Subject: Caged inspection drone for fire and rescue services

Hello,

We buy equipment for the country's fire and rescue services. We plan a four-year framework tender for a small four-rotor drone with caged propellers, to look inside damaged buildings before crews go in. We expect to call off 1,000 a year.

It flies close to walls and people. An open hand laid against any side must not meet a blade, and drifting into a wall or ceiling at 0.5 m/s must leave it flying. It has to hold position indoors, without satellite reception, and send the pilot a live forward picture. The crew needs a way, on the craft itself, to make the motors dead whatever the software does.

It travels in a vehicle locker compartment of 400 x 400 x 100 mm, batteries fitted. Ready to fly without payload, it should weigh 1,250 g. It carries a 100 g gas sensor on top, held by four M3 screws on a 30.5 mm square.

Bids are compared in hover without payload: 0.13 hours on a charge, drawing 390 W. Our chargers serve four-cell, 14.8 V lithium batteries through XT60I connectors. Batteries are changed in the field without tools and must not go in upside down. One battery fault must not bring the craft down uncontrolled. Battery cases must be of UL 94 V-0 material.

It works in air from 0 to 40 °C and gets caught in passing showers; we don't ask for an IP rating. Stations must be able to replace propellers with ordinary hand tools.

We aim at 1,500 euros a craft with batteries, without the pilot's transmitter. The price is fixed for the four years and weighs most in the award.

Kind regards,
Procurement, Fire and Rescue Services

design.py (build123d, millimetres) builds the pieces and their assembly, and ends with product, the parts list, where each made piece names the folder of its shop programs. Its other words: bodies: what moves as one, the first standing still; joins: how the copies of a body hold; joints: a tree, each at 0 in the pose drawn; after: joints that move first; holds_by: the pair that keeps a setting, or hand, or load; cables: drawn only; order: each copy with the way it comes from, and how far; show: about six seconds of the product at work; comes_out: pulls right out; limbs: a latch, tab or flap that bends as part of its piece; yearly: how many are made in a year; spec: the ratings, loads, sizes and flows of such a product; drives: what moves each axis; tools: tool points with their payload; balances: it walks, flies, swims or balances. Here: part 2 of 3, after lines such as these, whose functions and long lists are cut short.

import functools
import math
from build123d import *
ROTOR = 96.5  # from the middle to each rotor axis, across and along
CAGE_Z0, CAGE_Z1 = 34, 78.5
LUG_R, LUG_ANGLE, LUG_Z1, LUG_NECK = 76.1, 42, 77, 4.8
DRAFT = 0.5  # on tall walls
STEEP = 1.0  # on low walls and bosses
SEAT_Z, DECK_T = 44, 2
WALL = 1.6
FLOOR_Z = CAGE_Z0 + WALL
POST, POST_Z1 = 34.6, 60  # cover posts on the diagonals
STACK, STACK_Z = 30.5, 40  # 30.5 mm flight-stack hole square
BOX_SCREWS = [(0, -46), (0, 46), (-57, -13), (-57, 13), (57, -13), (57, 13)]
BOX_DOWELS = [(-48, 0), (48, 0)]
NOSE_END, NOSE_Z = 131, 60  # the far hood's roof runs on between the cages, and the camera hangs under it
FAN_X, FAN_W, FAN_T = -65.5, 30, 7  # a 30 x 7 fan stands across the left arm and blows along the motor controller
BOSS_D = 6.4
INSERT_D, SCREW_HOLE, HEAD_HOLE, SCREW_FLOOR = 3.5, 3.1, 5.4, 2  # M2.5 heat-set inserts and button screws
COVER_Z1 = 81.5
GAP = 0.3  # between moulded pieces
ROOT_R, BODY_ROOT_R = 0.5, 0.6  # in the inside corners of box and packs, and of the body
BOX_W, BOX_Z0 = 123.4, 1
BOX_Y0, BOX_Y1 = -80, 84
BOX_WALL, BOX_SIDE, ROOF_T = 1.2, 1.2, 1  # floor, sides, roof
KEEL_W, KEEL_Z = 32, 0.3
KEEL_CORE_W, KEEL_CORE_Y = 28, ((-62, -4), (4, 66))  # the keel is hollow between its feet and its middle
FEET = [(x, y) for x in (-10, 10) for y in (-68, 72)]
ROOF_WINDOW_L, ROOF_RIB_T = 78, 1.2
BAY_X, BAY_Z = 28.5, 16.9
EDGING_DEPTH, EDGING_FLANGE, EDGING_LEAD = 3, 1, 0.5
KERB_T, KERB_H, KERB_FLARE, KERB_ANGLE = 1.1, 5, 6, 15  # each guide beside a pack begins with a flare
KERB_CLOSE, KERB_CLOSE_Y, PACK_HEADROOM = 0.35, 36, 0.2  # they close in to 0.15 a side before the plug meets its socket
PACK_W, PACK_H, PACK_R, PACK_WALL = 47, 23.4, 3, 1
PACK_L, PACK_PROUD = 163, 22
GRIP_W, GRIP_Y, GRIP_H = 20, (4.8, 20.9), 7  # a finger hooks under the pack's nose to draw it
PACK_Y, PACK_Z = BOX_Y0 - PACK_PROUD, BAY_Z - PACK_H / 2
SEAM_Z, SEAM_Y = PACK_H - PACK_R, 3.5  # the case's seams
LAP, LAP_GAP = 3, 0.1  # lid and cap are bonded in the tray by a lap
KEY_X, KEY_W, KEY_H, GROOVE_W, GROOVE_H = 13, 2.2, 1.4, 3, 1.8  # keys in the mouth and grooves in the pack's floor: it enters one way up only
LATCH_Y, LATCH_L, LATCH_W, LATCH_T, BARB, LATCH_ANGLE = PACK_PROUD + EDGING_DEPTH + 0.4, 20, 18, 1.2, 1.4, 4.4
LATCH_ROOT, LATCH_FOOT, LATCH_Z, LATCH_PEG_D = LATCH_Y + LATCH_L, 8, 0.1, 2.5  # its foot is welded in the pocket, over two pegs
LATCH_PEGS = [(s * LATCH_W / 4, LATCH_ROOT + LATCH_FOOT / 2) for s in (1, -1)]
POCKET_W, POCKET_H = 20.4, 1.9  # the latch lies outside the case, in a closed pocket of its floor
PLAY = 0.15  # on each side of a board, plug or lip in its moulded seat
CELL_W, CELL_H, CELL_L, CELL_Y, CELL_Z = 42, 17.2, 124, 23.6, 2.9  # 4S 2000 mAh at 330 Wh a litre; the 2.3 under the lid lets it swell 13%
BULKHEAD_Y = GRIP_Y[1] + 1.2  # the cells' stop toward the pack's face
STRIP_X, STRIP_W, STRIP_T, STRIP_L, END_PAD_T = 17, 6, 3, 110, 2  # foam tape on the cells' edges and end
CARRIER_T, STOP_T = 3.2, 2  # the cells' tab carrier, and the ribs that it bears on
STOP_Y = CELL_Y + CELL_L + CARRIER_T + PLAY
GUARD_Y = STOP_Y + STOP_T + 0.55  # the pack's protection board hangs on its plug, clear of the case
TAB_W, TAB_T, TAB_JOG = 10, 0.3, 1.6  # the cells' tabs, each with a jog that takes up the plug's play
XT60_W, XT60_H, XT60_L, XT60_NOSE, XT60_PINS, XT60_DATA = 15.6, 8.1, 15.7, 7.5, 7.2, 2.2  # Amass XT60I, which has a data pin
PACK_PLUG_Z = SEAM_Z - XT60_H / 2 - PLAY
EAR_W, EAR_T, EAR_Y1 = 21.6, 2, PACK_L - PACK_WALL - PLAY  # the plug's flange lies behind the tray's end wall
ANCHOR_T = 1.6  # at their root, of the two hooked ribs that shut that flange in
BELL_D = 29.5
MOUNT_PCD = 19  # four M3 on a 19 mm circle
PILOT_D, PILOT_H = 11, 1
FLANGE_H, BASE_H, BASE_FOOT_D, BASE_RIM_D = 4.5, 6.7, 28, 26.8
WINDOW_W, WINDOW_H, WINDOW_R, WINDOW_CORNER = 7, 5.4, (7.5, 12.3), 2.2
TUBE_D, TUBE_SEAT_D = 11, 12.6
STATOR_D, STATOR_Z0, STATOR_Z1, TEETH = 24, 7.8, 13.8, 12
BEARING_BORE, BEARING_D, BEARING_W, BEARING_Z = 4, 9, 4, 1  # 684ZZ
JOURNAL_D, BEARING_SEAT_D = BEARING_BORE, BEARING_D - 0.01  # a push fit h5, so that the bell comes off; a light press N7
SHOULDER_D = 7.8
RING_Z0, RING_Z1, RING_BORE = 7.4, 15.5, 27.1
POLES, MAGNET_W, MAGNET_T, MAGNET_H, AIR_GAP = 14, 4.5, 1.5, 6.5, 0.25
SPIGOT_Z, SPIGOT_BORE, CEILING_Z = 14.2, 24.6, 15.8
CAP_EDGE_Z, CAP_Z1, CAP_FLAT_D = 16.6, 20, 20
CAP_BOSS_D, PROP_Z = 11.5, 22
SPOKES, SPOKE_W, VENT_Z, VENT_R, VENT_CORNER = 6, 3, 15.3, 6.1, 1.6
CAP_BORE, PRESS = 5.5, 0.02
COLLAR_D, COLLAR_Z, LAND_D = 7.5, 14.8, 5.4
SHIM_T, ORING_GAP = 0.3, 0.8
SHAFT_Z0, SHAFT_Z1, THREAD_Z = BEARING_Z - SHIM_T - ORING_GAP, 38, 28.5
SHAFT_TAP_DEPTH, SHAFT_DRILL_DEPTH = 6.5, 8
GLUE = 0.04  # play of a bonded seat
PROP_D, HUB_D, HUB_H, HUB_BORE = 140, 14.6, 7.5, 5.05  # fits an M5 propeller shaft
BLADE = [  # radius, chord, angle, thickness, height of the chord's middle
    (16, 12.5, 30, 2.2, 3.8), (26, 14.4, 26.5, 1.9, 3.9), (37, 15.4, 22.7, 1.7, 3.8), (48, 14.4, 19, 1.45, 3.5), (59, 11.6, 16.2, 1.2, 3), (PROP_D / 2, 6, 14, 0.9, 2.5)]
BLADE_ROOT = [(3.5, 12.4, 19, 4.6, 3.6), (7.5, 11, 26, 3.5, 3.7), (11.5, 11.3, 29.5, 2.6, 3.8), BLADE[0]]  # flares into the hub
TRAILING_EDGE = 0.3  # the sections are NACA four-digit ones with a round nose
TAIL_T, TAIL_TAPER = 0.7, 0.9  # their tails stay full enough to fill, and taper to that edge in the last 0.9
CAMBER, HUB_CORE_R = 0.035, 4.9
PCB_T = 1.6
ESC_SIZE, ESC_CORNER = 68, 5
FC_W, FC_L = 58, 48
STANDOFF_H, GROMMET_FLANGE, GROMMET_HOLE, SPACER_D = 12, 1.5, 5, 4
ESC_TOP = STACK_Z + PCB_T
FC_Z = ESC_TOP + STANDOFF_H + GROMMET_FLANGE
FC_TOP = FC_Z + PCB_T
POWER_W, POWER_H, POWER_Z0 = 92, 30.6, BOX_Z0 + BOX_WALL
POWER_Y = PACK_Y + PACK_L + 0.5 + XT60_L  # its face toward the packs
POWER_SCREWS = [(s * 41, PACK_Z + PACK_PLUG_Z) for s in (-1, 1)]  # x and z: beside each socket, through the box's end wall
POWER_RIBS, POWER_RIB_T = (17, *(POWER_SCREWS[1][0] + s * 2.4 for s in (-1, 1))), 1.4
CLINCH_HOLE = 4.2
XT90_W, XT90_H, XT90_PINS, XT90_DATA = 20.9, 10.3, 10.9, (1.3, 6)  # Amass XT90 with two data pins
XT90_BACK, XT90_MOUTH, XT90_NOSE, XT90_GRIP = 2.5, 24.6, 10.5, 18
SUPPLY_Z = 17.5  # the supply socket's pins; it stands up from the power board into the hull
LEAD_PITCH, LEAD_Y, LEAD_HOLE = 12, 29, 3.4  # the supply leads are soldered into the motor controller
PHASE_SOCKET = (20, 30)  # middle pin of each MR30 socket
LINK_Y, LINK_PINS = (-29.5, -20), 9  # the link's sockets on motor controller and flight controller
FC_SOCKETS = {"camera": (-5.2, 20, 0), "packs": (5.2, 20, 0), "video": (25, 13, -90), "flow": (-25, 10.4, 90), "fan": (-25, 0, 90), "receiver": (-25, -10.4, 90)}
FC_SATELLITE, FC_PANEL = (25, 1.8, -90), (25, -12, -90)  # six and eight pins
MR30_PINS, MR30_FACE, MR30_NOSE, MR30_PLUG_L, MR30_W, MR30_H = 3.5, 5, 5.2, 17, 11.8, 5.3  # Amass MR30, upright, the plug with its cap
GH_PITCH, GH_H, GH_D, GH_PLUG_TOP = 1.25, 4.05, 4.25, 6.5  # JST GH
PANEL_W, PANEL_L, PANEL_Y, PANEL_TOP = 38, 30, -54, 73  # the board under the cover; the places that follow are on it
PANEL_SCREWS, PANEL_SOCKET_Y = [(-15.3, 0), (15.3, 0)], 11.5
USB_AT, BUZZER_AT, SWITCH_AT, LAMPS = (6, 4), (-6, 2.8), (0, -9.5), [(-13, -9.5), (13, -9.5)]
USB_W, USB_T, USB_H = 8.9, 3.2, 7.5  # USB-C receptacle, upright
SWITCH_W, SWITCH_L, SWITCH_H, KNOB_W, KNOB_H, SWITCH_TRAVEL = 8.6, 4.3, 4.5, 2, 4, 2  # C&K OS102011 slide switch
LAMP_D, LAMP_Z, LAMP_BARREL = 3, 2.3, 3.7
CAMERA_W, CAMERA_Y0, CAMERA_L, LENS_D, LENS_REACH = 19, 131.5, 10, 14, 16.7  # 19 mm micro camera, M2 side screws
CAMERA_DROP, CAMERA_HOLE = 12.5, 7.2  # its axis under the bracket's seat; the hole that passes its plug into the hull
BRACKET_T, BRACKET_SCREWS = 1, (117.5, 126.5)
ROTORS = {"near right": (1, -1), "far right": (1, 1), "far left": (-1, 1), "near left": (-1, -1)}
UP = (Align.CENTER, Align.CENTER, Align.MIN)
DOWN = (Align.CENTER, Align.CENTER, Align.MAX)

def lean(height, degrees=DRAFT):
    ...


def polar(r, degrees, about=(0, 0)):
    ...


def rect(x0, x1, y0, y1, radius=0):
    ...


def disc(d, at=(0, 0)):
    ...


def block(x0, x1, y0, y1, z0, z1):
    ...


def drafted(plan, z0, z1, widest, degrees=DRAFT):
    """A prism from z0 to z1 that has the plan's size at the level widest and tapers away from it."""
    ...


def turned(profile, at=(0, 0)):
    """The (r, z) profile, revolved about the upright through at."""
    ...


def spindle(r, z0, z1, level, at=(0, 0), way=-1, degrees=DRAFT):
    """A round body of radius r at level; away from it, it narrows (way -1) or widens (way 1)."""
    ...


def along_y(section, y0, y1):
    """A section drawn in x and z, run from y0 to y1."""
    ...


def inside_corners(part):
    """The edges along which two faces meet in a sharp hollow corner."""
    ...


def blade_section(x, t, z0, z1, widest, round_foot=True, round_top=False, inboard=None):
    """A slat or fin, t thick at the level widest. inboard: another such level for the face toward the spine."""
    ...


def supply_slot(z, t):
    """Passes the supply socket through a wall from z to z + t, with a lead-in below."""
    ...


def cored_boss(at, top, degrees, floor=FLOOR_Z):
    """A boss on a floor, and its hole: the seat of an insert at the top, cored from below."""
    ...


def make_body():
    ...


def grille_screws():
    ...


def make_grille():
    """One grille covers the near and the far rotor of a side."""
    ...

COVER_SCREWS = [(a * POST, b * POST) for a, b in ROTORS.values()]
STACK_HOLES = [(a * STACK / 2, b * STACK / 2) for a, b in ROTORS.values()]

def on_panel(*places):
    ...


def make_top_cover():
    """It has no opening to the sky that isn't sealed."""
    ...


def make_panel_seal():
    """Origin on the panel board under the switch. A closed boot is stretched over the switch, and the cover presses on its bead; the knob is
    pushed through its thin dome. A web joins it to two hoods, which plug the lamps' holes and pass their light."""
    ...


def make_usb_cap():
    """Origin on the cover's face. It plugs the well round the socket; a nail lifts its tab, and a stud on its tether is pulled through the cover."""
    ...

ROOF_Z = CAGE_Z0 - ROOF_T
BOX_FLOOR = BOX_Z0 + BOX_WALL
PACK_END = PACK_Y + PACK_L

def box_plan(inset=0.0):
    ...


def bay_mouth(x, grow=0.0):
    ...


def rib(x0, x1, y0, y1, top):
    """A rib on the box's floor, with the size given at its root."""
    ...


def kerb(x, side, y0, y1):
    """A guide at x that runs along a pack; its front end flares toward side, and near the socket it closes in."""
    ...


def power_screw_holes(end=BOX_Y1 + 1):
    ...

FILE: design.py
@functools.cache
def make_battery_box():
    side, guide = BOX_W / 2 - 0.7, PACK_W / 2 + GAP
    with BuildPart() as box:
        add(drafted(box_plan(), BOX_Z0, CAGE_Z0, CAGE_Z0))
        fillet(box.edges().group_by(Axis.Z)[0], 0.8)
        add(drafted(rect(-KEEL_W / 2, KEEL_W / 2, BOX_Y0 + 1.2, BOX_Y1 - 1.2, 2), KEEL_Z, BOX_Z0, BOX_Z0, 30))
        add([drafted(rect(-KEEL_CORE_W / 2, KEEL_CORE_W / 2, y0, y1, 3), KEEL_Z, BOX_Z0, KEEL_Z, 30) for y0, y1 in KEEL_CORE_Y], mode=Mode.SUBTRACT)
        add(drafted(box_plan(BOX_SIDE), BOX_FLOOR, CAGE_Z0, CAGE_Z0), mode=Mode.SUBTRACT)
        # divider, which is low under the roof's window, and screw posts
        add(rib(-0.7, 0.7, BOX_Y0 + 0.7, PACK_END, ROOF_Z))
        add(block(-1, 1, -ROOF_WINDOW_L / 2, ROOF_WINDOW_L / 2, PACK_Z + KERB_H, ROOF_Z), mode=Mode.SUBTRACT)
        posts, post_holes = zip(*(cored_boss(at, ROOF_Z, DRAFT, BOX_FLOOR) for at in BOX_SCREWS))
        add([*posts, *(rib(x, math.copysign(side, x), y - BOSS_D / 2, y + BOSS_D / 2, ROOF_Z) for x, y in BOX_SCREWS if x)])
        add([rib(guide - BAY_X + 0.3, BAY_X - guide - 0.3, y - BOSS_D / 2, y + BOSS_D / 2, PACK_Z + KERB_H) for x, y in BOX_SCREWS if y > KERB_CLOSE_Y])  # ties a post to the kerbs
        add(post_holes, mode=Mode.SUBTRACT)
        with BuildPart():
            # rails under the pack and kerbs beside it
            add([rib(BAY_X + s * 17 - 0.6, BAY_X + s * 17 + 0.6, BOX_Y0 + 10, PACK_END + 0.8, PACK_Z) for s in (1, -1)])
            add([kerb(BAY_X + s * guide, s, y0, y1) for s, y0, y1 in ((1, BOX_Y0 + 8, -20), (1, 20, PACK_END + 0.8), (-1, BOX_Y0 + 8, -51), (-1, -41, PACK_END + 0.8))])
            # ribs that stiffen the side and bear the roof; the last stops the pack
            add([rib(BAY_X + guide + 0.2, side, y - 0.8, y + 0.8, ROOF_Z) for y in (-56, 40)])
            add(rib(BAY_X + 14, side, PACK_END, PACK_END + 1.6, ROOF_Z))
            # the power board stands on the floor behind a kerb, and is screwed to the upright edges of the ribs behind its sockets
            end, face, back = POWER_W / 2 + PLAY, POWER_Y - PLAY, POWER_Y + PCB_T
            add([rib(BAY_X - 14, end + 1.2, face - 1.2, face, BOX_FLOOR + 3), rib(end, end + 1.2, face - 1.2, back + 1, BOX_FLOOR + 3)])
            add([along_y(blade_section(x, POWER_RIB_T, BOX_FLOOR, ROOF_Z, BOX_FLOOR, round_foot=False), back, BOX_Y1 - 0.7) for x in POWER_RIBS])
            mirror(about=Plane.YZ)
        # the corners inside are rounded, but for the power board's seat
        in_seat = lambda at: abs(at.X) < end + PLAY and face - PLAY < at.Y < back + PLAY
        corners = inside_corners(box.part).filter_by(lambda e: not in_seat(e.center()))
        fillet(corners.filter_by_position(Axis.Z, BOX_FLOOR - PLAY, BOX_FLOOR + PLAY) + corners.filter_by(lambda e: abs((e % 0.5).Z) > 0.9), ROOT_R)
        add([along_y(bay_mouth(s * BAY_X), BOX_Y0 - 1, BOX_Y0 + BOX_SIDE + 1) for s in (1, -1)] + power_screw_holes(), mode=Mode.SUBTRACT)
        with BuildSketch(Plane.XY.offset(BOX_Z0)):  # a thumb reaches each latch through the floor
            with Locations(*((s * BAY_X, BOX_Y0 + EDGING_DEPTH + 10) for s in (1, -1))):
                RectangleRounded(LATCH_W + 2, 19, 3)
        extrude(amount=BOX_WALL, mode=Mode.SUBTRACT)
        with Locations(*((*at, KEEL_Z) for at in FEET)):
            Cylinder(8.4 / 2, BOX_Z0 - KEEL_Z, align=UP, mode=Mode.SUBTRACT)
    return box.part


@functools.cache
def make_box_roof():
    """Lies in the box's rim, holds the packs down, and steadies the power board's upper edge."""
    with BuildPart() as roof:
        extrude(Pos(0, 0, ROOF_Z) * box_plan(BOX_SIDE + 0.15), ROOF_T)
        add([drafted(rect(x - ROOF_RIB_T / 2, x + ROOF_RIB_T / 2, BOX_Y0 + 6, PACK_END - 3), PACK_Z + PACK_H + PACK_HEADROOM, ROOF_Z, ROOF_Z)
             for x in (s * BAY_X + t * 15 for s in (1, -1) for t in (1, -1))])
        add([drafted(rect(s * BAY_X - half, s * BAY_X + half, y, y + ROOF_RIB_T), ROOF_Z - 2.5, ROOF_Z, ROOF_Z)
             for s in (1, -1) for y, half in ((POWER_Y - PLAY - ROOF_RIB_T, 17), (POWER_Y + PCB_T + PLAY, 8))])
        fillet(inside_corners(roof.part).filter_by(lambda e: not POWER_Y - GAP < e.center().Y < POWER_Y + PCB_T + GAP), ROOT_R)  # the board's slot stays square
        add([spindle(1.5, CAGE_Z0, FLOOR_Z, CAGE_Z0, at, degrees=5) for at in BOX_DOWELS])
        with BuildSketch(Plane.XY.offset(ROOF_Z)):
            with Locations(*BOX_SCREWS):
                Circle(SCREW_HOLE / 2)
            RectangleRounded(22, ROOF_WINDOW_L, 4)  # the hull's floor shuts these windows
            with GridLocations(2 * BAY_X, 1, 2, 1):
                RectangleRounded(25, 64, 4)
            add([rect(-11, 11, -72, -52, 4), rect(-11, 11, 52, 62, 4)])
        extrude(amount=ROOF_T, mode=Mode.SUBTRACT)
        add(supply_slot(ROOF_Z, ROOF_T), mode=Mode.SUBTRACT)
    return roof.part


def edging_plan(grow):
    return Pos(0, -BAY_Z) * bay_mouth(0, grow)


@functools.cache
def make_bay_edging():
    """Lies face up, its face at z = 0. It lines the bay's mouth, and the pack's latch catches behind it."""
    behind = BOX_SIDE + lean(CAGE_Z0 - BOX_Z0)
    with BuildPart() as edging:
        extrude(edging_plan(-PLAY), -behind)
        extrude(Pos(0, 0, -behind) * edging_plan(EDGING_FLANGE), behind - EDGING_DEPTH)
        with BuildSketch():
            RectangleRounded(PACK_W + 2 * GAP, PACK_H + 0.4, PACK_R)
        extrude(amount=-EDGING_DEPTH, mode=Mode.SUBTRACT)
        chamfer(edging.faces().sort_by(Axis.Z)[-1].inner_wires()[0].edges(), EDGING_LEAD)
        with BuildSketch(Plane.XY.offset(-EDGING_DEPTH)):  # the keys stand back from the face
            add([rect(x - KEY_W / 2, x + KEY_W / 2, -PACK_H / 2 - 0.7, KEY_H - PACK_H / 2) for x in (KEY_X, -KEY_X)])
        extrude(amount=EDGING_DEPTH - 1)
        chamfer(edging.edges().filter_by_position(Axis.Z, -1.01, -0.99).filter_by_position(Axis.Y, -PACK_H / 2, 0).filter_by(Axis.Y), EDGING_LEAD)
    return edging.part


# ================================================================ battery pack; origin under the middle of its face
def pack_solid(inset=0.0):
    with BuildPart() as solid:
        add(drafted(rect(-PACK_W / 2 + inset, PACK_W / 2 - inset, inset, PACK_L - inset, PACK_R + 0.3 - inset), inset, PACK_H - inset, SEAM_Z))
        levels = solid.edges().group_by(Axis.Z)
        fillet(levels[0] + levels[-1], PACK_R - 0.1 - inset)
    return solid.part


def finger_grip(grow=0.0):
    return drafted(rect(-GRIP_W / 2 - grow, GRIP_W / 2 + grow, GRIP_Y[0] - grow, GRIP_Y[1] + grow, 2 + grow), 0, GRIP_H + grow, 0, STEEP)


def plug_notch():
    return block(-XT60_W / 2 - PLAY, XT60_W / 2 + PLAY, PACK_L - 3, PACK_L + 1, PACK_PLUG_Z - XT60_H / 2 - PLAY, SEAM_Z)


def key_grooves(grow=0.0):
    """They end behind the pack's nose."""
    return [drafted(rect(x - GROOVE_W / 2 - grow, x + GROOVE_W / 2 + grow, BULKHEAD_Y - grow, PACK_L + 1), 0, GROOVE_H + grow, 0, STEEP) for x in (KEY_X, -KEY_X)]


def latch_pocket(grow=0.0):
    return drafted(rect(-POCKET_W / 2 - grow, POCKET_W / 2 + grow, BULKHEAD_Y - grow, LATCH_ROOT + LATCH_FOOT + LAP_GAP + grow), 0, POCKET_H + grow, 0, STEEP)


ANCHOR_X, ANCHOR_Y = EAR_W / 2 + ANCHOR_T, EAR_Y1 - EAR_T - ANCHOR_T


@functools.cache
def make_pack_tray():
    """Its floor is unbroken: grip, grooves and the latch's pocket are all hollows of its outside."""
    under_lip = SEAM_Z - LAP - GAP
    on_floor = lambda x0, x1, y0, y1, top: drafted(rect(x0, x1, y0, y1), PACK_WALL, top, PACK_WALL)
    with BuildPart() as tray:
        add(pack_solid())
        add(pack_solid(PACK_WALL), mode=Mode.SUBTRACT)
        add(block(-PACK_W, PACK_W, SEAM_Y, PACK_L, 0, SEAM_Z), mode=Mode.INTERSECT)
        with BuildPart():
            # the tab carrier bears on a rib; a hooked rib and the end wall hold the plug's flange both ways
            add(on_floor(PACK_W / 2 - 6, PACK_W / 2, STOP_Y, STOP_Y + STOP_T, under_lip))
            add([on_floor(EAR_W / 2, ANCHOR_X, ANCHOR_Y, PACK_L, SEAM_Z), on_floor(XT60_W / 2 + PLAY, ANCHOR_X, ANCHOR_Y, ANCHOR_Y + ANCHOR_T, SEAM_Z)])
            mirror(about=Plane.YZ)
            # the cells lie on the grooves' ridges, the pocket's roof and a middle rib, behind a bulkhead
            add([*key_grooves(CELL_Z - GROOVE_H), latch_pocket(CELL_Z - POCKET_H), on_floor(-0.5, 0.5, LATCH_ROOT, CELL_Y + CELL_L, CELL_Z)])
            add(on_floor(-PACK_W / 2, PACK_W / 2, GRIP_Y[1] - 0.2, BULKHEAD_Y, under_lip))
            add(pack_solid(PACK_WALL / 2), mode=Mode.INTERSECT)
        add(finger_grip(PACK_WALL))
        add([plug_notch(), finger_grip(), latch_pocket(), *key_grooves()], mode=Mode.SUBTRACT)
        # the corners are rounded, but for the seats of the latch's foot and the plug's flange
        fillet(inside_corners(tray.part).filter_by(lambda e: e.center().Y < ANCHOR_Y - 1 and abs(e.center().Y - LATCH_ROOT - LATCH_FOOT) > GAP), ROOT_R)
        with Locations(*((*at, POCKET_H) for at in LATCH_PEGS)):
            Cylinder((LATCH_PEG_D - LAP_GAP) / 2, POCKET_H - LATCH_Z - GAP, align=DOWN)
    return tray.part


def latch_underside():
    return [(LATCH_Y, -BARB), (LATCH_ROOT, LATCH_Z), (LATCH_ROOT + LATCH_FOOT, LATCH_Z)]


@functools.cache
def make_pack_latch():
    """A sloping tongue, whose end catches behind the bay's edging. Pressed flush, it is still 0.6 off the pocket's roof."""
    with BuildPart() as latch:
        with BuildSketch(Plane.YZ):
            Polygon(*latch_underside(), (LATCH_ROOT + LATCH_FOOT, POCKET_H), (LATCH_ROOT + 1, POCKET_H), (LATCH_ROOT, LATCH_Z + LATCH_T), (LATCH_Y, LATCH_T - BARB), align=None)
        extrude(amount=LATCH_W / 2, both=True)
        with Locations(*LATCH_PEGS):
            Cylinder(LATCH_PEG_D / 2, POCKET_H, align=UP, mode=Mode.SUBTRACT)
    return latch.part


@functools.cache
def make_pack_lid():
    lip = lambda inset: rect(-PACK_W / 2 + inset, PACK_W / 2 - inset, -PACK_R, PACK_L - inset, PACK_R + 0.3 - inset)
    with BuildPart() as lid:
        add(pack_solid())
        add(block(-PACK_W, PACK_W, SEAM_Y, PACK_L, SEAM_Z, PACK_H), mode=Mode.INTERSECT)
        extrude(Pos(0, 0, SEAM_Z) * lip(PACK_WALL + LAP_GAP), -LAP)
        add(drafted(lip(2 * PACK_WALL + LAP_GAP), SEAM_Z - LAP, PACK_H - PACK_WALL, SEAM_Z - LAP), mode=Mode.SUBTRACT)
        fillet(inside_corners(lid.part).group_by(Axis.Z)[-1], ROOT_R)
        # the lip gives way to the cap's and to the plug's ribs
        add([block(-PACK_W, PACK_W, -10, SEAM_Y + LAP + GAP, 0, SEAM_Z), block(-ANCHOR_X - GAP, ANCHOR_X + GAP, PACK_L - 4, PACK_L, 0, SEAM_Z)], mode=Mode.SUBTRACT)
        add(block(-PACK_W, PACK_W, 0, SEAM_Y + LAP + GAP, 0, PACK_H) & pack_solid(PACK_WALL), mode=Mode.SUBTRACT)
    return lid.part


@functools.cache
def make_pack_cap():
    """The pack's face. Its lip enters tray and lid, and gives way to the finger grip."""
    lip = lambda inset: rect(-PACK_W / 2 + inset + 0.1, PACK_W / 2 - inset - 0.1, inset, PACK_H - inset, PACK_R + 0.2 - inset)
    with BuildPart() as cap:
        add(pack_solid())
        add(block(-PACK_W, PACK_W, 0, SEAM_Y, 0, PACK_H), mode=Mode.INTERSECT)
        add(along_y(lip(PACK_WALL + LAP_GAP), SEAM_Y, SEAM_Y + LAP))
        extrude(Plane.XZ.offset(-SEAM_Y - LAP) * lip(2 * PACK_WALL + LAP_GAP), SEAM_Y + LAP - PACK_WALL - 0.3, taper=STEEP, mode=Mode.SUBTRACT)
        fillet(inside_corners(cap.part).group_by(Axis.Y)[0], ROOT_R)
        add(block(-GRIP_W / 2 - PACK_WALL - GAP, GRIP_W / 2 + PACK_WALL + GAP, SEAM_Y, SEAM_Y + LAP, 0, GRIP_H), mode=Mode.SUBTRACT)
    return cap.part


def make_cells():
    """Four pouch cells in series. Their flat tabs pass an insulating carrier that covers their whole end, and come welded to the protection board."""
    end = CELL_Y + CELL_L
    with BuildPart() as cells:
        for k in range(4):
            z = CELL_Z + k * CELL_H / 4
            add(along_y(rect(-CELL_W / 2, CELL_W / 2, z, z + CELL_H / 4, 1.2), CELL_Y, end))
            jog = (end + CARRIER_T + GUARD_Y) / 2
            add([block(x - TAB_W / 2, x + TAB_W / 2, y0, y1, z + 1 + z0, z + 1 + z1 + TAB_T) for x in (-TAB_W, TAB_W)
                 for y0, y1, z0, z1 in ((end, jog, 0, 0), (jog - TAB_T, jog, 0, TAB_JOG), (jog, GUARD_Y, TAB_JOG, TAB_JOG))])
        add(along_y(rect(-CELL_W / 2, CELL_W / 2, CELL_Z, CELL_Z + CELL_H, 1.2), end, end + CARRIER_T))
    return cells.part


def make_cell_strip():
    """Holds the cells down along their edges, and leaves their faces free to swell."""
    return block(-STRIP_W / 2, STRIP_W / 2, -STRIP_L / 2, STRIP_L / 2, 0, STRIP_T)


def make_cell_pad():
    """Presses the cells against the ribs at their tab end."""
    return block(1 - CELL_W / 2, CELL_W / 2 - 1, -END_PAD_T, 0, 1, 13)


def xt60_section(shrink=0.0):
    """Amass XT60: two corners are cut off, so that it mates one way only."""
    with BuildSketch() as section:
        Rectangle(XT60_W - 2 * shrink, XT60_H - 2 * shrink)
        chamfer(section.vertices().group_by(Axis.X)[0], 2.6 - shrink * 0.6)
    return section.sketch


def pin_row(d, pitch, count=2):
    with BuildSketch() as pins:
        with GridLocations(pitch, 1, count, 1):
            Circle(d / 2)
    return pins.sketch


def xt60_pins(d, data_d):
    return pin_row(d, XT60_PINS) + disc(data_d, (0, XT60_DATA))


def make_pack_guard():
    """Protection board with fuse, thermistor and the pack's flanged XT60I plug, through which it is charged too."""
    at = Pos(0, PACK_PLUG_Z)
    with BuildPart() as guard:
        add(along_y(rect(-CELL_W / 2, CELL_W / 2, CELL_Z, CELL_Z + CELL_H, 1), GUARD_Y, GUARD_Y + PCB_T))
        add(along_y(rect(-16, 16, CELL_Z + 2, CELL_Z + 8), GUARD_Y + PCB_T, GUARD_Y + PCB_T + 1.2))
        add(along_y(at * xt60_section(), GUARD_Y + PCB_T, PACK_L + 0.3))
        add(along_y(at * rect(-EAR_W / 2, EAR_W / 2, -XT60_H / 2, XT60_H / 2, 0.5), EAR_Y1 - EAR_T, EAR_Y1))
        add(along_y(at * xt60_section(1), PACK_L + 0.3, PACK_L + 0.3 + XT60_NOSE))
        chamfer(guard.edges().group_by(Axis.Y)[-1], 0.5)
        add(along_y(at * xt60_pins(3.5, 0.8), PACK_L, PACK_L + 0.3 + XT60_NOSE), mode=Mode.SUBTRACT)
    return guard.part


# ================================================================ motor; origin on its seat, the leads leave toward -x
def window_plan(k):
    """The k-th of the base's eight windows: deep ones for leads and air, shallow ones at the screws."""
    inner = WINDOW_R[k % 2]
    return Rot(0, 0, 45 * k) * rect(inner, BELL_D / 2 + 6, -WINDOW_W / 2, WINDOW_W / 2, WINDOW_CORNER)


@functools.cache
def make_motor_base():
    r, seat, top = BELL_D / 2, BEARING_SEAT_D / 2, STATOR_Z1
    with BuildPart() as base:
        add(turned([(seat + 0.3, -PILOT_H), (PILOT_D / 2 - 0.3, -PILOT_H), (PILOT_D / 2, 0.3 - PILOT_H), (PILOT_D / 2, 0), (BASE_FOOT_D / 2, 0), (r, WINDOW_H), (r, BASE_H),
                    (BASE_RIM_D / 2, BASE_H), (BASE_RIM_D / 2, FLANGE_H), (TUBE_SEAT_D / 2, FLANGE_H), (TUBE_SEAT_D / 2, STATOR_Z0), (TUBE_D / 2, STATOR_Z0),
                    (TUBE_D / 2, top - 0.3), (TUBE_D / 2 - 0.3, top), (seat + 0.3, top), (seat, top - 0.3), (seat, top - BEARING_W), (SHOULDER_D / 2, top - BEARING_W),
                    (SHOULDER_D / 2, BEARING_Z + BEARING_W), (seat, BEARING_Z + BEARING_W), (seat, 0.3 - PILOT_H)]))
        for k in range(8):
            extrude(window_plan(k), WINDOW_H, mode=Mode.SUBTRACT)
        with PolarLocations(MOUNT_PCD / 2, 4, 45):
            Cylinder(3 / 2, FLANGE_H, align=UP, mode=Mode.SUBTRACT)
    return base.part


def make_stator_core():
    """Laminated core of a bought, wound 2406 stator."""
    with BuildPart() as core:
        with BuildSketch(Plane.XY.offset(STATOR_Z0)):
            Circle(STATOR_D / 2)
            Circle(STATOR_D / 2 - 0.9, mode=Mode.SUBTRACT)
            with PolarLocations(STATOR_D / 2, TEETH, 180 / TEETH):
                Rectangle(3, 1.4, mode=Mode.SUBTRACT)
            with PolarLocations(9, TEETH):
                Rectangle(5, 1.8)
            Circle(7)
            Circle((TUBE_D + GLUE) / 2, mode=Mode.SUBTRACT)
        extrude(amount=STATOR_Z1 - STATOR_Z0)
    return core.part


COIL_END = 1.5

def make_stator_winding():
    """Twelve coils and the ring of their joints."""
    stack = STATOR_Z1 - STATOR_Z0
    with BuildPart() as coil:
        with BuildSketch(Plane.YZ.offset(7.3)):
            with Locations((0, STATOR_Z0 + stack / 2)):
                RectangleRounded(3.7, stack + 2 * COIL_END, 1.4)
                Rectangle(1.8, stack, mode=Mode.SUBTRACT)
        extrude(amount=3.5)
    with BuildPart() as winding:
        with PolarLocations(0, TEETH):
            add(coil.part)
        z = STATOR_Z0 - COIL_END
        add(turned([(8, z - 0.5), (10, z - 0.5), (10, z + 0.3), (8, z + 0.3)]))
    return winding.part


MAGNET_R = STATOR_D / 2 + AIR_GAP


@functools.cache
def ring_bore():
    """The rotor ring's bore, with a shallow groove for each magnet."""
    with BuildSketch() as bore:
        Circle(RING_BORE / 2)
        with PolarLocations(MAGNET_R + MAGNET_T / 2, POLES):
            Rectangle(MAGNET_T + GLUE, MAGNET_W + 2 * GLUE)
    return bore.sketch


def make_rotor_ring():
    with BuildPart() as ring:
        with Locations((0, 0, RING_Z0)):
            Cylinder(BELL_D / 2, RING_Z1 - RING_Z0, align=UP)
        chamfer(ring.edges().sort_by(Axis.Z)[0], 0.3)
        extrude(ring_bore(), RING_Z1, mode=Mode.SUBTRACT)
    return ring.part


def make_magnet():
    with BuildPart() as magnet:
        Box(MAGNET_T, MAGNET_W, MAGNET_H, align=(Align.MIN, Align.CENTER, Align.MAX))
    return magnet.part


def vent_plan():
    """The gap between two spokes of the bell cap, about +x."""
    apex, half = SPOKE_W / 2 / math.sin(math.pi / SPOKES), 180 / SPOKES
    with BuildSketch() as plan:
        Polygon((apex, 0), polar(BELL_D * 0.6, -half, (apex, 0)), polar(BELL_D * 0.6, half, (apex, 0)), align=None)
        with BuildSketch(mode=Mode.SUBTRACT):
            Rectangle(2 * VENT_R, BELL_D)
        fillet(plan.vertices().group_by(Axis.X)[0], VENT_CORNER)
    return plan.sketch


@functools.cache
def make_bell_cap():
    """Ring and magnets are bonded in a fixture that centres them on the shaft; the bell is then balanced with putty"""
    r, spigot = BELL_D / 2, (RING_BORE - GLUE) / 2
    with BuildPart() as cap:
        add(turned([(CAP_BORE / 2 + 0.3, CEILING_Z), (SPIGOT_BORE / 2, CEILING_Z), (SPIGOT_BORE / 2, SPIGOT_Z), (spigot - 0.3, SPIGOT_Z), (spigot, SPIGOT_Z + 0.3),
                    (spigot, RING_Z1), (r, RING_Z1), (r, CAP_EDGE_Z), (CAP_FLAT_D / 2, CAP_Z1), (CAP_BOSS_D / 2, CAP_Z1), (CAP_BOSS_D / 2, PROP_Z),
                    (CAP_BORE / 2, PROP_Z), (CAP_BORE / 2, CEILING_Z + 0.3)]))
        for k in range(SPOKES):
            extrude(Pos(0, 0, VENT_Z) * Rot(0, 0, 360 / SPOKES * k) * vent_plan(), PROP_Z - VENT_Z, mode=Mode.SUBTRACT)
    return cap.part


def make_motor_shaft():
    journal, seat = JOURNAL_D / 2, (CAP_BORE + PRESS) / 2
    with BuildPart() as shaft:
        add(turned([(0, SHAFT_Z0), (journal - 0.3, SHAFT_Z0), (journal, SHAFT_Z0 + 0.3), (journal, STATOR_Z1), (LAND_D / 2, STATOR_Z1), (LAND_D / 2, COLLAR_Z),
                    (COLLAR_D / 2, COLLAR_Z), (COLLAR_D / 2, CEILING_Z), (seat, CEILING_Z), (seat, PROP_Z - 1), (2.5, PROP_Z - 0.4), (2.5, SHAFT_Z1 - 0.6), (1.9, SHAFT_Z1), (0, SHAFT_Z1)]))
        with Locations((0, 0, SHAFT_Z0)):
            Cylinder(2.5 / 2, SHAFT_TAP_DEPTH, align=UP, mode=Mode.SUBTRACT)
            Cylinder(2.05 / 2, SHAFT_DRILL_DEPTH, align=UP, mode=Mode.SUBTRACT)
    return shaft.part


# ================================================================ propeller
def blade_point(row, s, side):
    """On a blade that points along +y and turns anticlockwise: s from -1 (leading edge) to 1, side 1 above, 0 the mean line, -1 below."""
    radius, chord, angle, thickness, height = row
    x = (s + 1) / 2
    naca = 2.969 * math.sqrt(x) - 1.26 * x - 3.516 * x ** 2 + 2.843 * x ** 3 - 1.036 * x ** 4
    local = TRAILING_EDGE if s == 1 else (thickness - 0.3 * TAIL_T) * naca + TAIL_T * x
    u, v = s * chord / 2, CAMBER * chord * (0.5 - s * s) + side * local / 2
    a = math.radians(angle)
    return u * math.cos(a) + v * math.sin(a), radius, height - u * math.sin(a) + v * math.cos(a)


BLADE_STEPS = [2 * (k / 7) ** 2 - 1 for k in range(8)]


def blade_foil(row):
    """From the tail along the back, round the nose and along the face; the taper and the trailing edge close it."""
    steps = [(s + 1) * (1 - TAIL_TAPER / row[1]) - 1 for s in BLADE_STEPS]
    points = [blade_point(row, s, 1) for s in steps[:0:-1]] + [blade_point(row, s, -1) for s in steps]
    with BuildLine() as foil:
        add(Edge.make_spline([Vector(p) for p in points], parameters=list(range(len(points)))))
        Polyline(points[-1], blade_point(row, 1, -1), blade_point(row, 1, 1), points[0])
    return Face(foil.wire())


@functools.cache
def make_anticlockwise_propeller():
    """Each is balanced on a mandrel after reaming"""
    with BuildPart() as propeller:
        for rows in (BLADE_ROOT, BLADE):
            loft([blade_foil(row) for row in rows])
        extrude(disc(PROP_D - 0.2), HUB_H + 2, mode=Mode.INTERSECT)
        add(Rot(0, 0, 180) * propeller.part)
        add(spindle(HUB_D / 2, 0, HUB_H, HUB_H / 2, degrees=STEEP))
        Cylinder(HUB_BORE / 2, HUB_H, align=UP, mode=Mode.SUBTRACT)
        add([spindle(1, -1, HUB_H - 2, HUB_H - 2, polar(HUB_CORE_R, a), way=1, degrees=STEEP) for a in range(0, 360, 60)], mode=Mode.SUBTRACT)  # cored out
    return propeller.part


@functools.cache
def make_clockwise_propeller():
    with BuildPart() as propeller:
        add(make_anticlockwise_propeller())
        mirror(about=Plane.YZ, mode=Mode.REPLACE)
    return propeller.part


# ================================================================ boards
PHASE_SOCKETS = [(a * PHASE_SOCKET[0], b * PHASE_SOCKET[1], 90 - 90 * b) for a, b in ROTORS.values()]
PACK_SOCKETS = [(s * BAY_X, PACK_Z + PACK_PLUG_Z - POWER_Z0) for s in (-1, 1)]  # on the power board
SUPPLY_PADS = (0, SUPPLY_Z - POWER_Z0)
POWER_NUTS = [(x, z - POWER_Z0) for x, z in POWER_SCREWS]


def make_motor_controller():
    with BuildPart() as board:
        with BuildSketch() as outline:
            Rectangle(ESC_SIZE, ESC_SIZE)
            chamfer(outline.vertices(), ESC_CORNER)
            with Locations(*STACK_HOLES):
                Circle(3.2 / 2, mode=Mode.SUBTRACT)
            add([Pos(x, y) * pin_row(1.9, MR30_PINS, 3) for x, y, _ in PHASE_SOCKETS] + [Pos(0, LEAD_Y) * pin_row(LEAD_HOLE, LEAD_PITCH)], mode=Mode.SUBTRACT)
        extrude(amount=PCB_T)
    return board.part


def make_flight_controller():
    with BuildPart() as board:
        with BuildSketch():
            RectangleRounded(FC_W, FC_L, 3)
            with Locations(*STACK_HOLES):
                Circle(GROMMET_HOLE / 2, mode=Mode.SUBTRACT)
        extrude(amount=PCB_T)
    return board.part


def make_power_board():
    """Origin at the middle of its lower edge; its top face looks at the packs."""
    with BuildPart() as board:
        with BuildSketch():
            add(rect(-POWER_W / 2, POWER_W / 2, 0, POWER_H, 1))
            add([Pos(*at) * xt60_pins(4.5, 1) for at in PACK_SOCKETS] + [Pos(*SUPPLY_PADS) * xt90_legs(3.8, 1)], mode=Mode.SUBTRACT)
            with Locations(*POWER_NUTS):
                Circle(CLINCH_HOLE / 2, mode=Mode.SUBTRACT)
        extrude(amount=PCB_T)
    return board.part


def make_panel_board():
    """Carries the drive switch, the two lamps, the buzzer and the USB socket."""
    with BuildPart() as board:
        with BuildSketch():
            RectangleRounded(PANEL_W, PANEL_L, 3)
            with Locations(*PANEL_SCREWS):
                Circle(2.7 / 2, mode=Mode.SUBTRACT)
            add([Pos(*at) * pin_row(0.9, 2.54) for at in LAMPS] + [Pos(*SWITCH_AT) * (pin_row(0.8, 2, 3) + pin_row(1.5, 8.2))], mode=Mode.SUBTRACT)
        extrude(amount=PCB_T)
    return board.part


# ================================================================ connectors; origin on the board's top face
def make_pack_socket():
    with BuildPart() as socket:
        add(along_y(xt60_section(), -XT60_L, 0))
        add(along_y(xt60_section(0.95) - xt60_pins(3.5, 0.8), -XT60_L, XT60_NOSE - XT60_L), mode=Mode.SUBTRACT)
        chamfer(socket.faces().filter_by(Plane.XZ).filter_by(lambda f: f.inner_wires()).sort_by(Axis.Y)[0].inner_wires()[0].edges(), 0.3)
        add(along_y(xt60_pins(4.4, 0.8), 0, PCB_T + 2))
    return socket.part


def xt90_section(shrink=0.0):
    """Amass XT90: two corners are cut off, so that it mates one way only."""
    with BuildSketch() as section:
        with Locations((0, XT90_H / 2)):
            Rectangle(XT90_W - 2 * shrink, XT90_H - 2 * shrink)
        chamfer(section.vertices().group_by(Axis.X)[0], 3.2 - shrink * 0.6)
    return section.sketch


def xt90_pins():
    return Pos(0, XT90_H / 2) * (pin_row(4.5, XT90_PINS) + Pos(0, 2.5) * pin_row(0.8, 2 * XT90_DATA[0]))


def xt90_legs(d, data_d):
    return pin_row(d, XT90_PINS) + Pos(0, XT90_DATA[1]) * pin_row(data_d, 2 * XT90_DATA[0])


def make_supply_socket():
    with BuildPart() as socket:
        add(along_y(xt90_section(), -XT90_BACK, XT90_MOUTH))
        add(along_y(xt90_section(0.95) - xt90_pins(), XT90_MOUTH - XT90_NOSE, XT90_MOUTH), mode=Mode.SUBTRACT)
        extrude(xt90_legs(3.7, 0.8), -PCB_T - 1.5)
    return socket.part


def make_supply_plug():
    """With the cap over its solder cups."""
    with BuildPart() as plug:
        add(along_y(xt90_section(), XT90_MOUTH, XT90_MOUTH + XT90_GRIP))
        add(along_y(xt90_section(1) - xt90_pins(), XT90_MOUTH - XT90_NOSE + 0.2, XT90_MOUTH))
    return plug.part


def mr30_section(shrink=0.0):
    """Amass MR30: one end is square and one is bevelled, so that it mates one way only."""
    with BuildSketch() as section:
        Rectangle(MR30_W - 2 * shrink, MR30_H - 2 * shrink)
        chamfer(section.vertices().group_by(Axis.X)[0], 1.2)
    return section.sketch


def make_motor_socket():
    with BuildPart() as socket:
        extrude(mr30_section(), MR30_FACE)
        extrude(mr30_section(0.7), MR30_FACE + MR30_NOSE)
        extrude(pin_row(1.8, MR30_PINS, 3), -PCB_T - 1.5)
    return socket.part


def make_motor_plug():
    with BuildPart() as plug:
        extrude(Pos(0, 0, MR30_FACE) * mr30_section(), MR30_PLUG_L)
        extrude(Pos(0, 0, MR30_FACE) * mr30_section(0.72), MR30_NOSE + 0.2, mode=Mode.SUBTRACT)
    return plug.part


def gh_plug(pins, tight=0.0):
    """JST GH housing; the rib on one side keys it."""
    with BuildPart() as plug:
        with Locations((0, 0, 0.8)):
            Box(GH_PITCH * (pins + 1) - tight, 2.6 - tight, GH_PLUG_TOP - 0.8, align=UP)
            with Locations((0, 1.3)):
                Box(3, 0.8, GH_PLUG_TOP - 0.8, align=UP)
    return plug.part


def gh_socket(pins):
    with BuildPart() as socket:
        Box(GH_PITCH * pins + 3.25, GH_D, GH_H, align=UP)
        add(gh_plug(pins, 0.04), mode=Mode.SUBTRACT)
    return socket.part


def make_signal_socket():
    return gh_socket(4)


def make_signal_plug():
    return gh_plug(4)


def make_link_socket():
    return gh_socket(LINK_PINS)


def make_link_plug():
    return gh_plug(LINK_PINS)


def make_satellite_socket():
    return gh_socket(6)


def make_satellite_plug():
    return gh_plug(6)


def make_panel_socket():
    return gh_socket(8)


def make_panel_side_socket():
    """Lies on its side on the panel board."""
    return gh_socket(8)


def make_panel_plug():
    return gh_plug(8)


def make_usb_socket():
    with BuildPart() as socket:
        with BuildSketch():
            SlotOverall(USB_W, USB_T)
        extrude(amount=USB_H)
        with BuildSketch(Plane.XY.offset(USB_H)):
            SlotOverall(8.34, 2.56)  # USB Type-C
            Rectangle(6.69, 0.7, mode=Mode.SUBTRACT)
        extrude(amount=-6.2, mode=Mode.SUBTRACT)
    return socket.part


def make_drive_switch():
    with BuildPart() as switch:
        Box(SWITCH_W, SWITCH_L, SWITCH_H, align=UP)
        with Locations((0, 0, SWITCH_H)):
            Box(KNOB_W + SWITCH_TRAVEL, KNOB_W + 0.1, 2, align=DOWN, mode=Mode.SUBTRACT)
        extrude(pin_row(0.6, 2, 3), -PCB_T - 1.2)
    return switch.part


def make_switch_knob():
    with BuildPart() as knob:
        with Locations((-SWITCH_TRAVEL / 2, 0, SWITCH_H - 2)):
            Box(KNOB_W, KNOB_W, KNOB_H + 2, align=UP)
    return knob.part


def make_lamp():
    """3 mm LED, its flange on z = 0."""
    with BuildPart() as lamp:
        Cylinder(3.8 / 2, 1, align=UP)
        Cylinder(LAMP_D / 2, LAMP_BARREL, align=UP)
        with Locations((0, 0, LAMP_BARREL)):
            Sphere(LAMP_D / 2)
        extrude(pin_row(0.5, 2.54), -4)
    return lamp.part


# ================================================================ camera, radios and sensors
BRACKET_BEND, BRACKET_TAIL_W, BRACKET_CORNER, CHEEK_HOLE = 1, 9, 2, 2.4
CHEEK_Y, CHEEK_W, CHEEK_Z1 = CAMERA_Y0 + CAMERA_L / 2, 9, CAMERA_DROP + 4.5
BRACKET_Y0 = BRACKET_SCREWS[0] - 4.5


def make_camera_bracket():
    """Its seat is at z = 0. It hangs under the nose, where the camera sees 147 degrees between the cages and tilts 30 each way on its screws."""
    half = CAMERA_W / 2
    with BuildPart() as bracket:
        with BuildSketch(Plane.XZ.offset(-CHEEK_Y)) as channel:
            add(rect(-half - BRACKET_T, half + BRACKET_T, 0, CHEEK_Z1 + 5, BRACKET_BEND + BRACKET_T))
            add(rect(-half, half, BRACKET_T, CHEEK_Z1 + 10, BRACKET_BEND), mode=Mode.SUBTRACT)
            add(rect(-CAMERA_W, CAMERA_W, CHEEK_Z1, CHEEK_Z1 + 10), mode=Mode.SUBTRACT)
        extrude(amount=CHEEK_W / 2, both=True)
        fillet(bracket.edges().filter_by(Axis.X).group_by(Axis.Z)[-1], BRACKET_CORNER)
        with BuildSketch() as tail:
            add(rect(-BRACKET_TAIL_W / 2, BRACKET_TAIL_W / 2, BRACKET_Y0, CHEEK_Y))
            fillet(tail.vertices().group_by(Axis.Y)[0], BRACKET_CORNER)
            with Locations(*((0, y) for y in BRACKET_SCREWS)):
                Circle(SCREW_HOLE / 2, mode=Mode.SUBTRACT)
        extrude(amount=BRACKET_T)
        with BuildSketch(Plane.YZ):
            with Locations((CHEEK_Y, CAMERA_DROP)):
                Circle(CHEEK_HOLE / 2)
        extrude(amount=CAMERA_W, both=True, mode=Mode.SUBTRACT)
    return bracket.part


def make_camera():
    """Origin between its two side screws; it looks along +y."""
    with BuildPart() as camera:
        add(along_y(rect(-CAMERA_W / 2, CAMERA_W / 2, -CAMERA_W / 2, CAMERA_W / 2, 2), -CAMERA_L / 2, CAMERA_L / 2))
        add(along_y(disc(LENS_D - 2), CAMERA_L / 2, LENS_REACH - 6))
        add(along_y(disc(LENS_D), LENS_REACH - 6, LENS_REACH))
        add(along_y(disc(LENS_D - 4), LENS_REACH - 0.8, LENS_REACH), mode=Mode.SUBTRACT)
        for side in (1, -1):
            with BuildSketch(Plane.YZ.offset(side * CAMERA_W / 2)):
                Circle(2 / 2)
            extrude(amount=-side * 4, mode=Mode.SUBTRACT)
    return camera.part


def make_video_transmitter():
    """With its finned sink and upright whip antenna."""
    with BuildPart() as unit:
        extrude(rect(-12.5, 12.5, -12.5, 12.5, 2), 5)
        with Locations((0, 0, 5)):
            with GridLocations(1, 3, 1, 7):
                Box(16, 1, 3, align=UP)
        with Locations((10.3, 0, 5)):
            Cylinder(1.5, 30, align=UP)
    return unit.part


def make_fan():
    """Frame, struts and hub; it blows along z."""
    with BuildPart() as fan:
        with BuildSketch():
            RectangleRounded(FAN_W, FAN_W, 2)
            Circle(FAN_W / 2 - 1, mode=Mode.SUBTRACT)
            with GridLocations(24, 24, 2, 2):
                Circle(3.2 / 2, mode=Mode.SUBTRACT)
            Circle(FAN_W / 4)
        extrude(amount=FAN_T / 2, both=True)
        with BuildSketch(Plane.XY.offset(FAN_T / 2)):
            with PolarLocations(FAN_W / 3 + 0.5, 4):
                Rectangle(FAN_W / 4, 1.5)
        extrude(amount=-1)
    return fan.part


def make_flow_sensor():
    with BuildPart() as unit:
        extrude(rect(-11, 11, -8, 8, 1.5), 5)
        Cylinder(9 / 2, WALL - 0.2, align=DOWN)
    return unit.part


def make_receiver():
    """With its upright dipole antenna."""
    with BuildPart() as unit:
        extrude(rect(-5, 5, -9.5, 9.5, 1), 4)
        with Locations((0, -7.5, 4)):
            Cylinder(1, 31, align=UP)
    return unit.part


def make_satellite_receiver():
    """With the compass. It hangs under the top cover, its patch antenna upward, at the end away from the supply leads."""
    with BuildPart() as unit:
        extrude(rect(-9, 9, -9, 9, 2), -4)
        extrude(Pos(0, 0, -4) * rect(-8, 8, -8, 8, 1), -3)
    return unit.part


# ================================================================ standard parts
def button_screw(d, length):
    """ISO 7380."""
    r, h = 0.95 * d, 0.55 * d
    with BuildPart() as screw:
        add(turned([(0, -length), (0.38 * d, -length), (d / 2, 0.12 * d - length), (d / 2, 0), (r, 0), (r, 0.15 * h), (0.9 * r, 0.42 * h), (0.68 * r, 0.78 * h), (0.42 * r, h), (0, h)]))
        with BuildSketch(Plane.XY.offset(h)):
            RegularPolygon(0.31 * d, 6, major_radius=False)
        extrude(amount=-0.6 * h, mode=Mode.SUBTRACT)
    return screw.part


def sleeve(bore, outside, z0, z1):
    with BuildPart() as ring:
        with BuildSketch(Plane.XY.offset(z0)):
            Circle(outside / 2)
            Circle(bore / 2, mode=Mode.SUBTRACT)
        extrude(amount=z1 - z0)
    return ring.part


def make_lid_screw():
    return button_screw(2.5, 6)


def make_box_screw():
    return button_screw(2.5, 8)


def make_bracket_screw():
    return button_screw(2.5, 5)


def make_panel_screw():
    return button_screw(2.5, 6)


def make_power_screw():
    return button_screw(2.5, 10)


def make_power_nut():
    """Broaching nut, pressed into the power board from the packs' side."""
    return turned([(2.5 / 2, -0.9), (CLINCH_HOLE / 2, -0.9), (CLINCH_HOLE / 2, 0), (6.3 / 2, 0), (6.3 / 2, 1.5), (2.5 / 2, 1.5)])


def make_shaft_screw():
    """Keeps the bell on; it carries no torque."""
    return button_screw(2.5, 5)


def make_motor_screw():
    return button_screw(3, 6)


def make_stack_screw():
    return button_screw(3, 8)


def make_camera_screw():
    with BuildPart() as screw:
        add(turned([(0, -4), (0.75, -4), (1, -3.75), (1, 0), (1.9, 0), (1.9, 1.8), (1.75, 2), (0, 2)]))
        with BuildSketch(Plane.XY.offset(2)):
            RegularPolygon(1.5 / 2, 6, major_radius=False)
        extrude(amount=-1.1, mode=Mode.SUBTRACT)
    return screw.part


def make_insert():
    return sleeve(2.5, INSERT_D, -4, 0)


def make_box_insert():
    return sleeve(2.5, INSERT_D, -5, 0)


def make_stack_insert():
    return sleeve(3, 4, -4, 0)


def make_payload_insert():
    return sleeve(3, 4, -4, 0)


def make_bearing_inner():
    return sleeve(BEARING_BORE, 5.6, 0, BEARING_W)


def make_bearing_outer():
    with BuildPart() as ring:
        add(sleeve(5.9, BEARING_D, 0, BEARING_W))
        chamfer(ring.edges().filter_by(GeomType.CIRCLE).group_by(SortBy.RADIUS)[-1], 0.15)
    return ring.part


def make_shim():
    return sleeve(BEARING_BORE + 0.05, 5.5, 0, SHIM_T)


def make_o_ring():
    with BuildPart() as ring:
        Torus(BEARING_BORE / 2 + 0.5, 0.5)
    return ring.part


def make_shaft_washer():
    return sleeve(2.7, 6, 0, 0.5)


def make_propeller_washer():
    return sleeve(5.3, 10, 0, 1)


def make_propeller_nut():
    with BuildPart() as nut:
        with BuildSketch():
            RegularPolygon(8 / 2, 6, major_radius=False)
        extrude(amount=6.2)
        add(turned([(2.5, 0), (4, 0), (4.7, 0.5), (4.7, 4.2), (4, 4.7), (3.75, 4.7), (3.2, 6.2), (2.5, 6.2)]), mode=Mode.INTERSECT)
    return nut.part


STANDOFF_THREAD = 6


def make_standoff():
    with BuildPart() as standoff:
        with BuildSketch():
            RegularPolygon(5 / 2, 6, major_radius=False)
        extrude(amount=STANDOFF_H)
        Cylinder(3 / 2, STANDOFF_THREAD, align=DOWN)
        with Locations((0, 0, STANDOFF_H)):
            Hole(3 / 2, STANDOFF_THREAD)
    return standoff.part


def make_grommet():
    top, bore, neck = PCB_T + GROMMET_FLANGE, SPACER_D / 2, GROMMET_HOLE / 2
    return turned([(bore, -GROMMET_FLANGE), (neck + 1, -GROMMET_FLANGE), (neck + 1, 0), (neck, 0), (neck, PCB_T), (neck + 1, PCB_T), (neck + 1, top), (bore, top)])


def make_grommet_spacer():
    """The screw clamps through it, so the rubber stays soft and the screw tight."""
    return sleeve(3.1, SPACER_D, -GROMMET_FLANGE, PCB_T + GROMMET_FLANGE)


def make_foot():
    return turned([(0, -1), (3.35, -1), (4, 0), (0, 0)])


# ================================================================ assembly
SPIN = {name: a * b for name, (a, b) in ROTORS.items()}  # 1: anticlockwise from above
MOTORS = [Pos(a * ROTOR, b * ROTOR, SEAT_Z) * Rot(0, 0, 90 - 90 * a) for a, b in ROTORS.values()]
SIDES = [Rot(0, 0, 0), Rot(0, 0, 180)]
GRILLE_SCREWS = [(s * x, s * y) for s in (1, -1) for x, y in grille_screws()]
PACKS = [Pos(s * BAY_X, PACK_Y, PACK_Z) for s in (-1, 1)]
BEARING_SEATS = (BEARING_Z, STATOR_Z1 - BEARING_W)
FLIP = Rot(180, 0, 0)
LINKS = [Pos(0, LINK_Y[0], ESC_TOP) * Rot(0, 0, 180), Pos(0, LINK_Y[1], FC_TOP) * Rot(0, 0, 180)]
*SIGNALS, SATELLITE_SOCKET, PANEL_SOCKET = [Pos(x, y, FC_TOP) * Rot(0, 0, turn) for x, y, turn in (*FC_SOCKETS.values(), FC_SATELLITE, FC_PANEL)]
SUPPLY = Pos(0, POWER_Y, SUPPLY_Z) * Rot(90, 0, 0)
PANEL = Pos(0, PANEL_Y, PANEL_TOP)
SIDE_SOCKET = PANEL * Pos(0, PANEL_SOCKET_Y - 1.6, GH_D / 2) * Rot(-90, 0, 0)
NOSE = Pos(0, 0, NOSE_Z) * Rot(0, 180, 0)
UNDERSIDE_INSERTS = [NOSE * Pos(0, y) for y in BRACKET_SCREWS] + [PANEL * Pos(*at) * FLIP for at in PANEL_SCREWS]
PHASES = [Pos(x, y, ESC_TOP) * Rot(0, 0, turn) for x, y, turn in PHASE_SOCKETS]


def at_each(places, piece):
    return [place * piece for place in places]


def on_motors(piece, *offsets):
    return [motor * offset * piece for motor in MOTORS for offset in offsets or (Pos(),)]


def level(points, z):
    return [Pos(x, y, z) for x, y in points]


def propellers(spin):
    return [motor * Pos(0, 0, PROP_Z) for motor, way in zip(MOTORS, SPIN.values()) if way == spin]


if __name__ == "__main__":
    assembly = Compound(children=[
        Location() * make_body(),  # Body-1
        *at_each(SIDES, make_grille()),  # Grille
        Location() * make_top_cover(),  # Top cover-1
        *at_each(level(GRILLE_SCREWS, LUG_Z1) + level(COVER_SCREWS, POST_Z1) + UNDERSIDE_INSERTS, make_insert()),  # Insert
        *at_each(level(STACK_HOLES, COVER_Z1), make_payload_insert()),  # Payload insert
        *at_each(level(GRILLE_SCREWS, LUG_Z1 + SCREW_FLOOR) + level(COVER_SCREWS, POST_Z1 + SCREW_FLOOR), make_lid_screw()),  # Lid screw
        *on_motors(make_motor_base()),  # Motor base
        *on_motors(make_stator_core()),  # Stator core
        *on_motors(make_stator_winding()),  # Stator winding
        *on_motors(make_bearing_outer(), *(Pos(0, 0, z) for z in BEARING_SEATS)),  # Bearing outer
        *on_motors(make_bearing_inner(), *(Pos(0, 0, z) for z in BEARING_SEATS)),  # Bearing inner
        *on_motors(make_bell_cap()),  # Bell cap
        *on_motors(make_rotor_ring()),  # Rotor ring
        *on_motors(make_magnet(), *(Rot(0, 0, 360 * k / POLES) * Pos(MAGNET_R, 0, SPIGOT_Z) for k in range(POLES))),  # Magnet
        *on_motors(make_motor_shaft()),  # Motor shaft
        *on_motors(make_shim(), Pos(0, 0, BEARING_Z - SHIM_T)),  # Shim
        *on_motors(make_o_ring(), Pos(0, 0, SHAFT_Z0 + ORING_GAP / 2)),  # O-ring
        *on_motors(make_shaft_washer(), Pos(0, 0, SHAFT_Z0 - 0.5)),  # Shaft washer
        *on_motors(make_shaft_screw(), Pos(0, 0, SHAFT_Z0 - 0.5) * FLIP),  # Shaft screw
        *on_motors(make_motor_screw(), *(Pos(*polar(MOUNT_PCD / 2, 45 + 90 * k), -DECK_T) * FLIP for k in range(4))),  # Motor screw
        *at_each(propellers(-1), make_clockwise_propeller()),  # Clockwise propeller
        *at_each(propellers(1), make_anticlockwise_propeller()),  # Anticlockwise propeller
        *on_motors(make_propeller_washer(), Pos(0, 0, PROP_Z + HUB_H)),  # Propeller washer
        *on_motors(make_propeller_nut(), Pos(0, 0, PROP_Z + HUB_H + 1)),  # Propeller nut
        Location() * make_battery_box(),  # Battery box-1
        Location() * make_box_roof(),  # Box roof-1
        *at_each([Pos(s * BAY_X, BOX_Y0, BAY_Z) * Rot(90, 0, 0) for s in (-1, 1)], make_bay_edging()),  # Bay edging
        *at_each(level(BOX_SCREWS, ROOF_Z), make_box_insert()),  # Box insert
        *at_each(level(BOX_SCREWS, FLOOR_Z), make_box_screw()),  # Box screw
        *at_each(level(FEET, BOX_Z0), make_foot()),  # Foot
        *at_each(PACKS, make_pack_tray()),  # Pack tray
        *at_each(PACKS, make_pack_latch()),  # Pack latch
        *at_each(PACKS, make_pack_lid()),  # Pack lid
        *at_each(PACKS, make_pack_cap()),  # Pack cap
        *at_each(PACKS, make_cells()),  # Cells
        *at_each(PACKS, make_pack_guard()),  # Pack guard
        *at_each([pack * Pos(x, CELL_Y + CELL_L / 2, CELL_Z + CELL_H) for pack in PACKS for x in (-STRIP_X, STRIP_X)], make_cell_strip()),  # Cell strip
        *at_each([pack * Pos(0, CELL_Y, CELL_Z) for pack in PACKS], make_cell_pad()),  # Cell pad
        Pos(0, POWER_Y + PCB_T, POWER_Z0) * Rot(90, 0, 0) * make_power_board(),  # Power board-1
        *at_each([Pos(x, POWER_Y, POWER_Z0 + z) for x, z in PACK_SOCKETS], make_pack_socket()),  # Pack socket
        *at_each([Pos(x, POWER_Y, z) * Rot(90, 0, 0) for x, z in POWER_SCREWS], make_power_nut()),  # Power nut
        *at_each([Pos(x, BOX_Y1 - lean(CAGE_Z0 - z - SCREW_HOLE / 2), z) * Rot(-90, 0, 0) for x, z in POWER_SCREWS], make_power_screw()),  # Power screw
        Pos(0, 0, STACK_Z) * make_motor_controller(),  # Motor controller-1
        SUPPLY * make_supply_socket(),  # Supply socket-1
        SUPPLY * make_supply_plug(),  # Supply plug-1
        *at_each(PHASES, make_motor_socket()),  # Motor socket
        *at_each(PHASES, make_motor_plug()),  # Motor plug
        *at_each(level(STACK_HOLES, STACK_Z), make_stack_insert()),  # Stack insert
        *at_each(level(STACK_HOLES, ESC_TOP), make_standoff()),  # Standoff
        *at_each(level(STACK_HOLES, FC_Z), make_grommet()),  # Grommet
        *at_each(level(STACK_HOLES, FC_Z), make_grommet_spacer()),  # Grommet spacer
        *at_each(level(STACK_HOLES, FC_TOP + GROMMET_FLANGE), make_stack_screw()),  # Stack screw
        Pos(0, 0, FC_Z) * make_flight_controller(),  # Flight controller-1
        *at_each(LINKS, make_link_socket()),  # Link socket
        *at_each(LINKS, make_link_plug()),  # Link plug
        *at_each(SIGNALS, make_signal_socket()),  # Signal socket
        *at_each(SIGNALS, make_signal_plug()),  # Signal plug
        SATELLITE_SOCKET * make_satellite_socket(),  # Satellite socket-1
        SATELLITE_SOCKET * make_satellite_plug(),  # Satellite plug-1
        PANEL_SOCKET * make_panel_socket(),  # Panel socket-1
        *at_each([PANEL_SOCKET, SIDE_SOCKET], make_panel_plug()),  # Panel plug
        PANEL * Pos(0, 0, -PCB_T) * make_panel_board(),  # Panel board-1
        SIDE_SOCKET * make_panel_side_socket(),  # Panel side socket-1
        PANEL * Pos(*USB_AT) * make_usb_socket(),  # USB socket-1
        PANEL * Pos(*SWITCH_AT) * make_drive_switch(),  # Drive switch-1
        PANEL * Pos(*SWITCH_AT) * make_switch_knob(),  # Switch knob-1
        *at_each([PANEL * Pos(*at, LAMP_Z) for at in LAMPS], make_lamp()),  # Lamp
        PANEL * Pos(*SWITCH_AT) * make_panel_seal(),  # Panel seal-1
        Pos(*on_panel(USB_AT)[0], COVER_Z1) * make_usb_cap(),  # USB cap-1
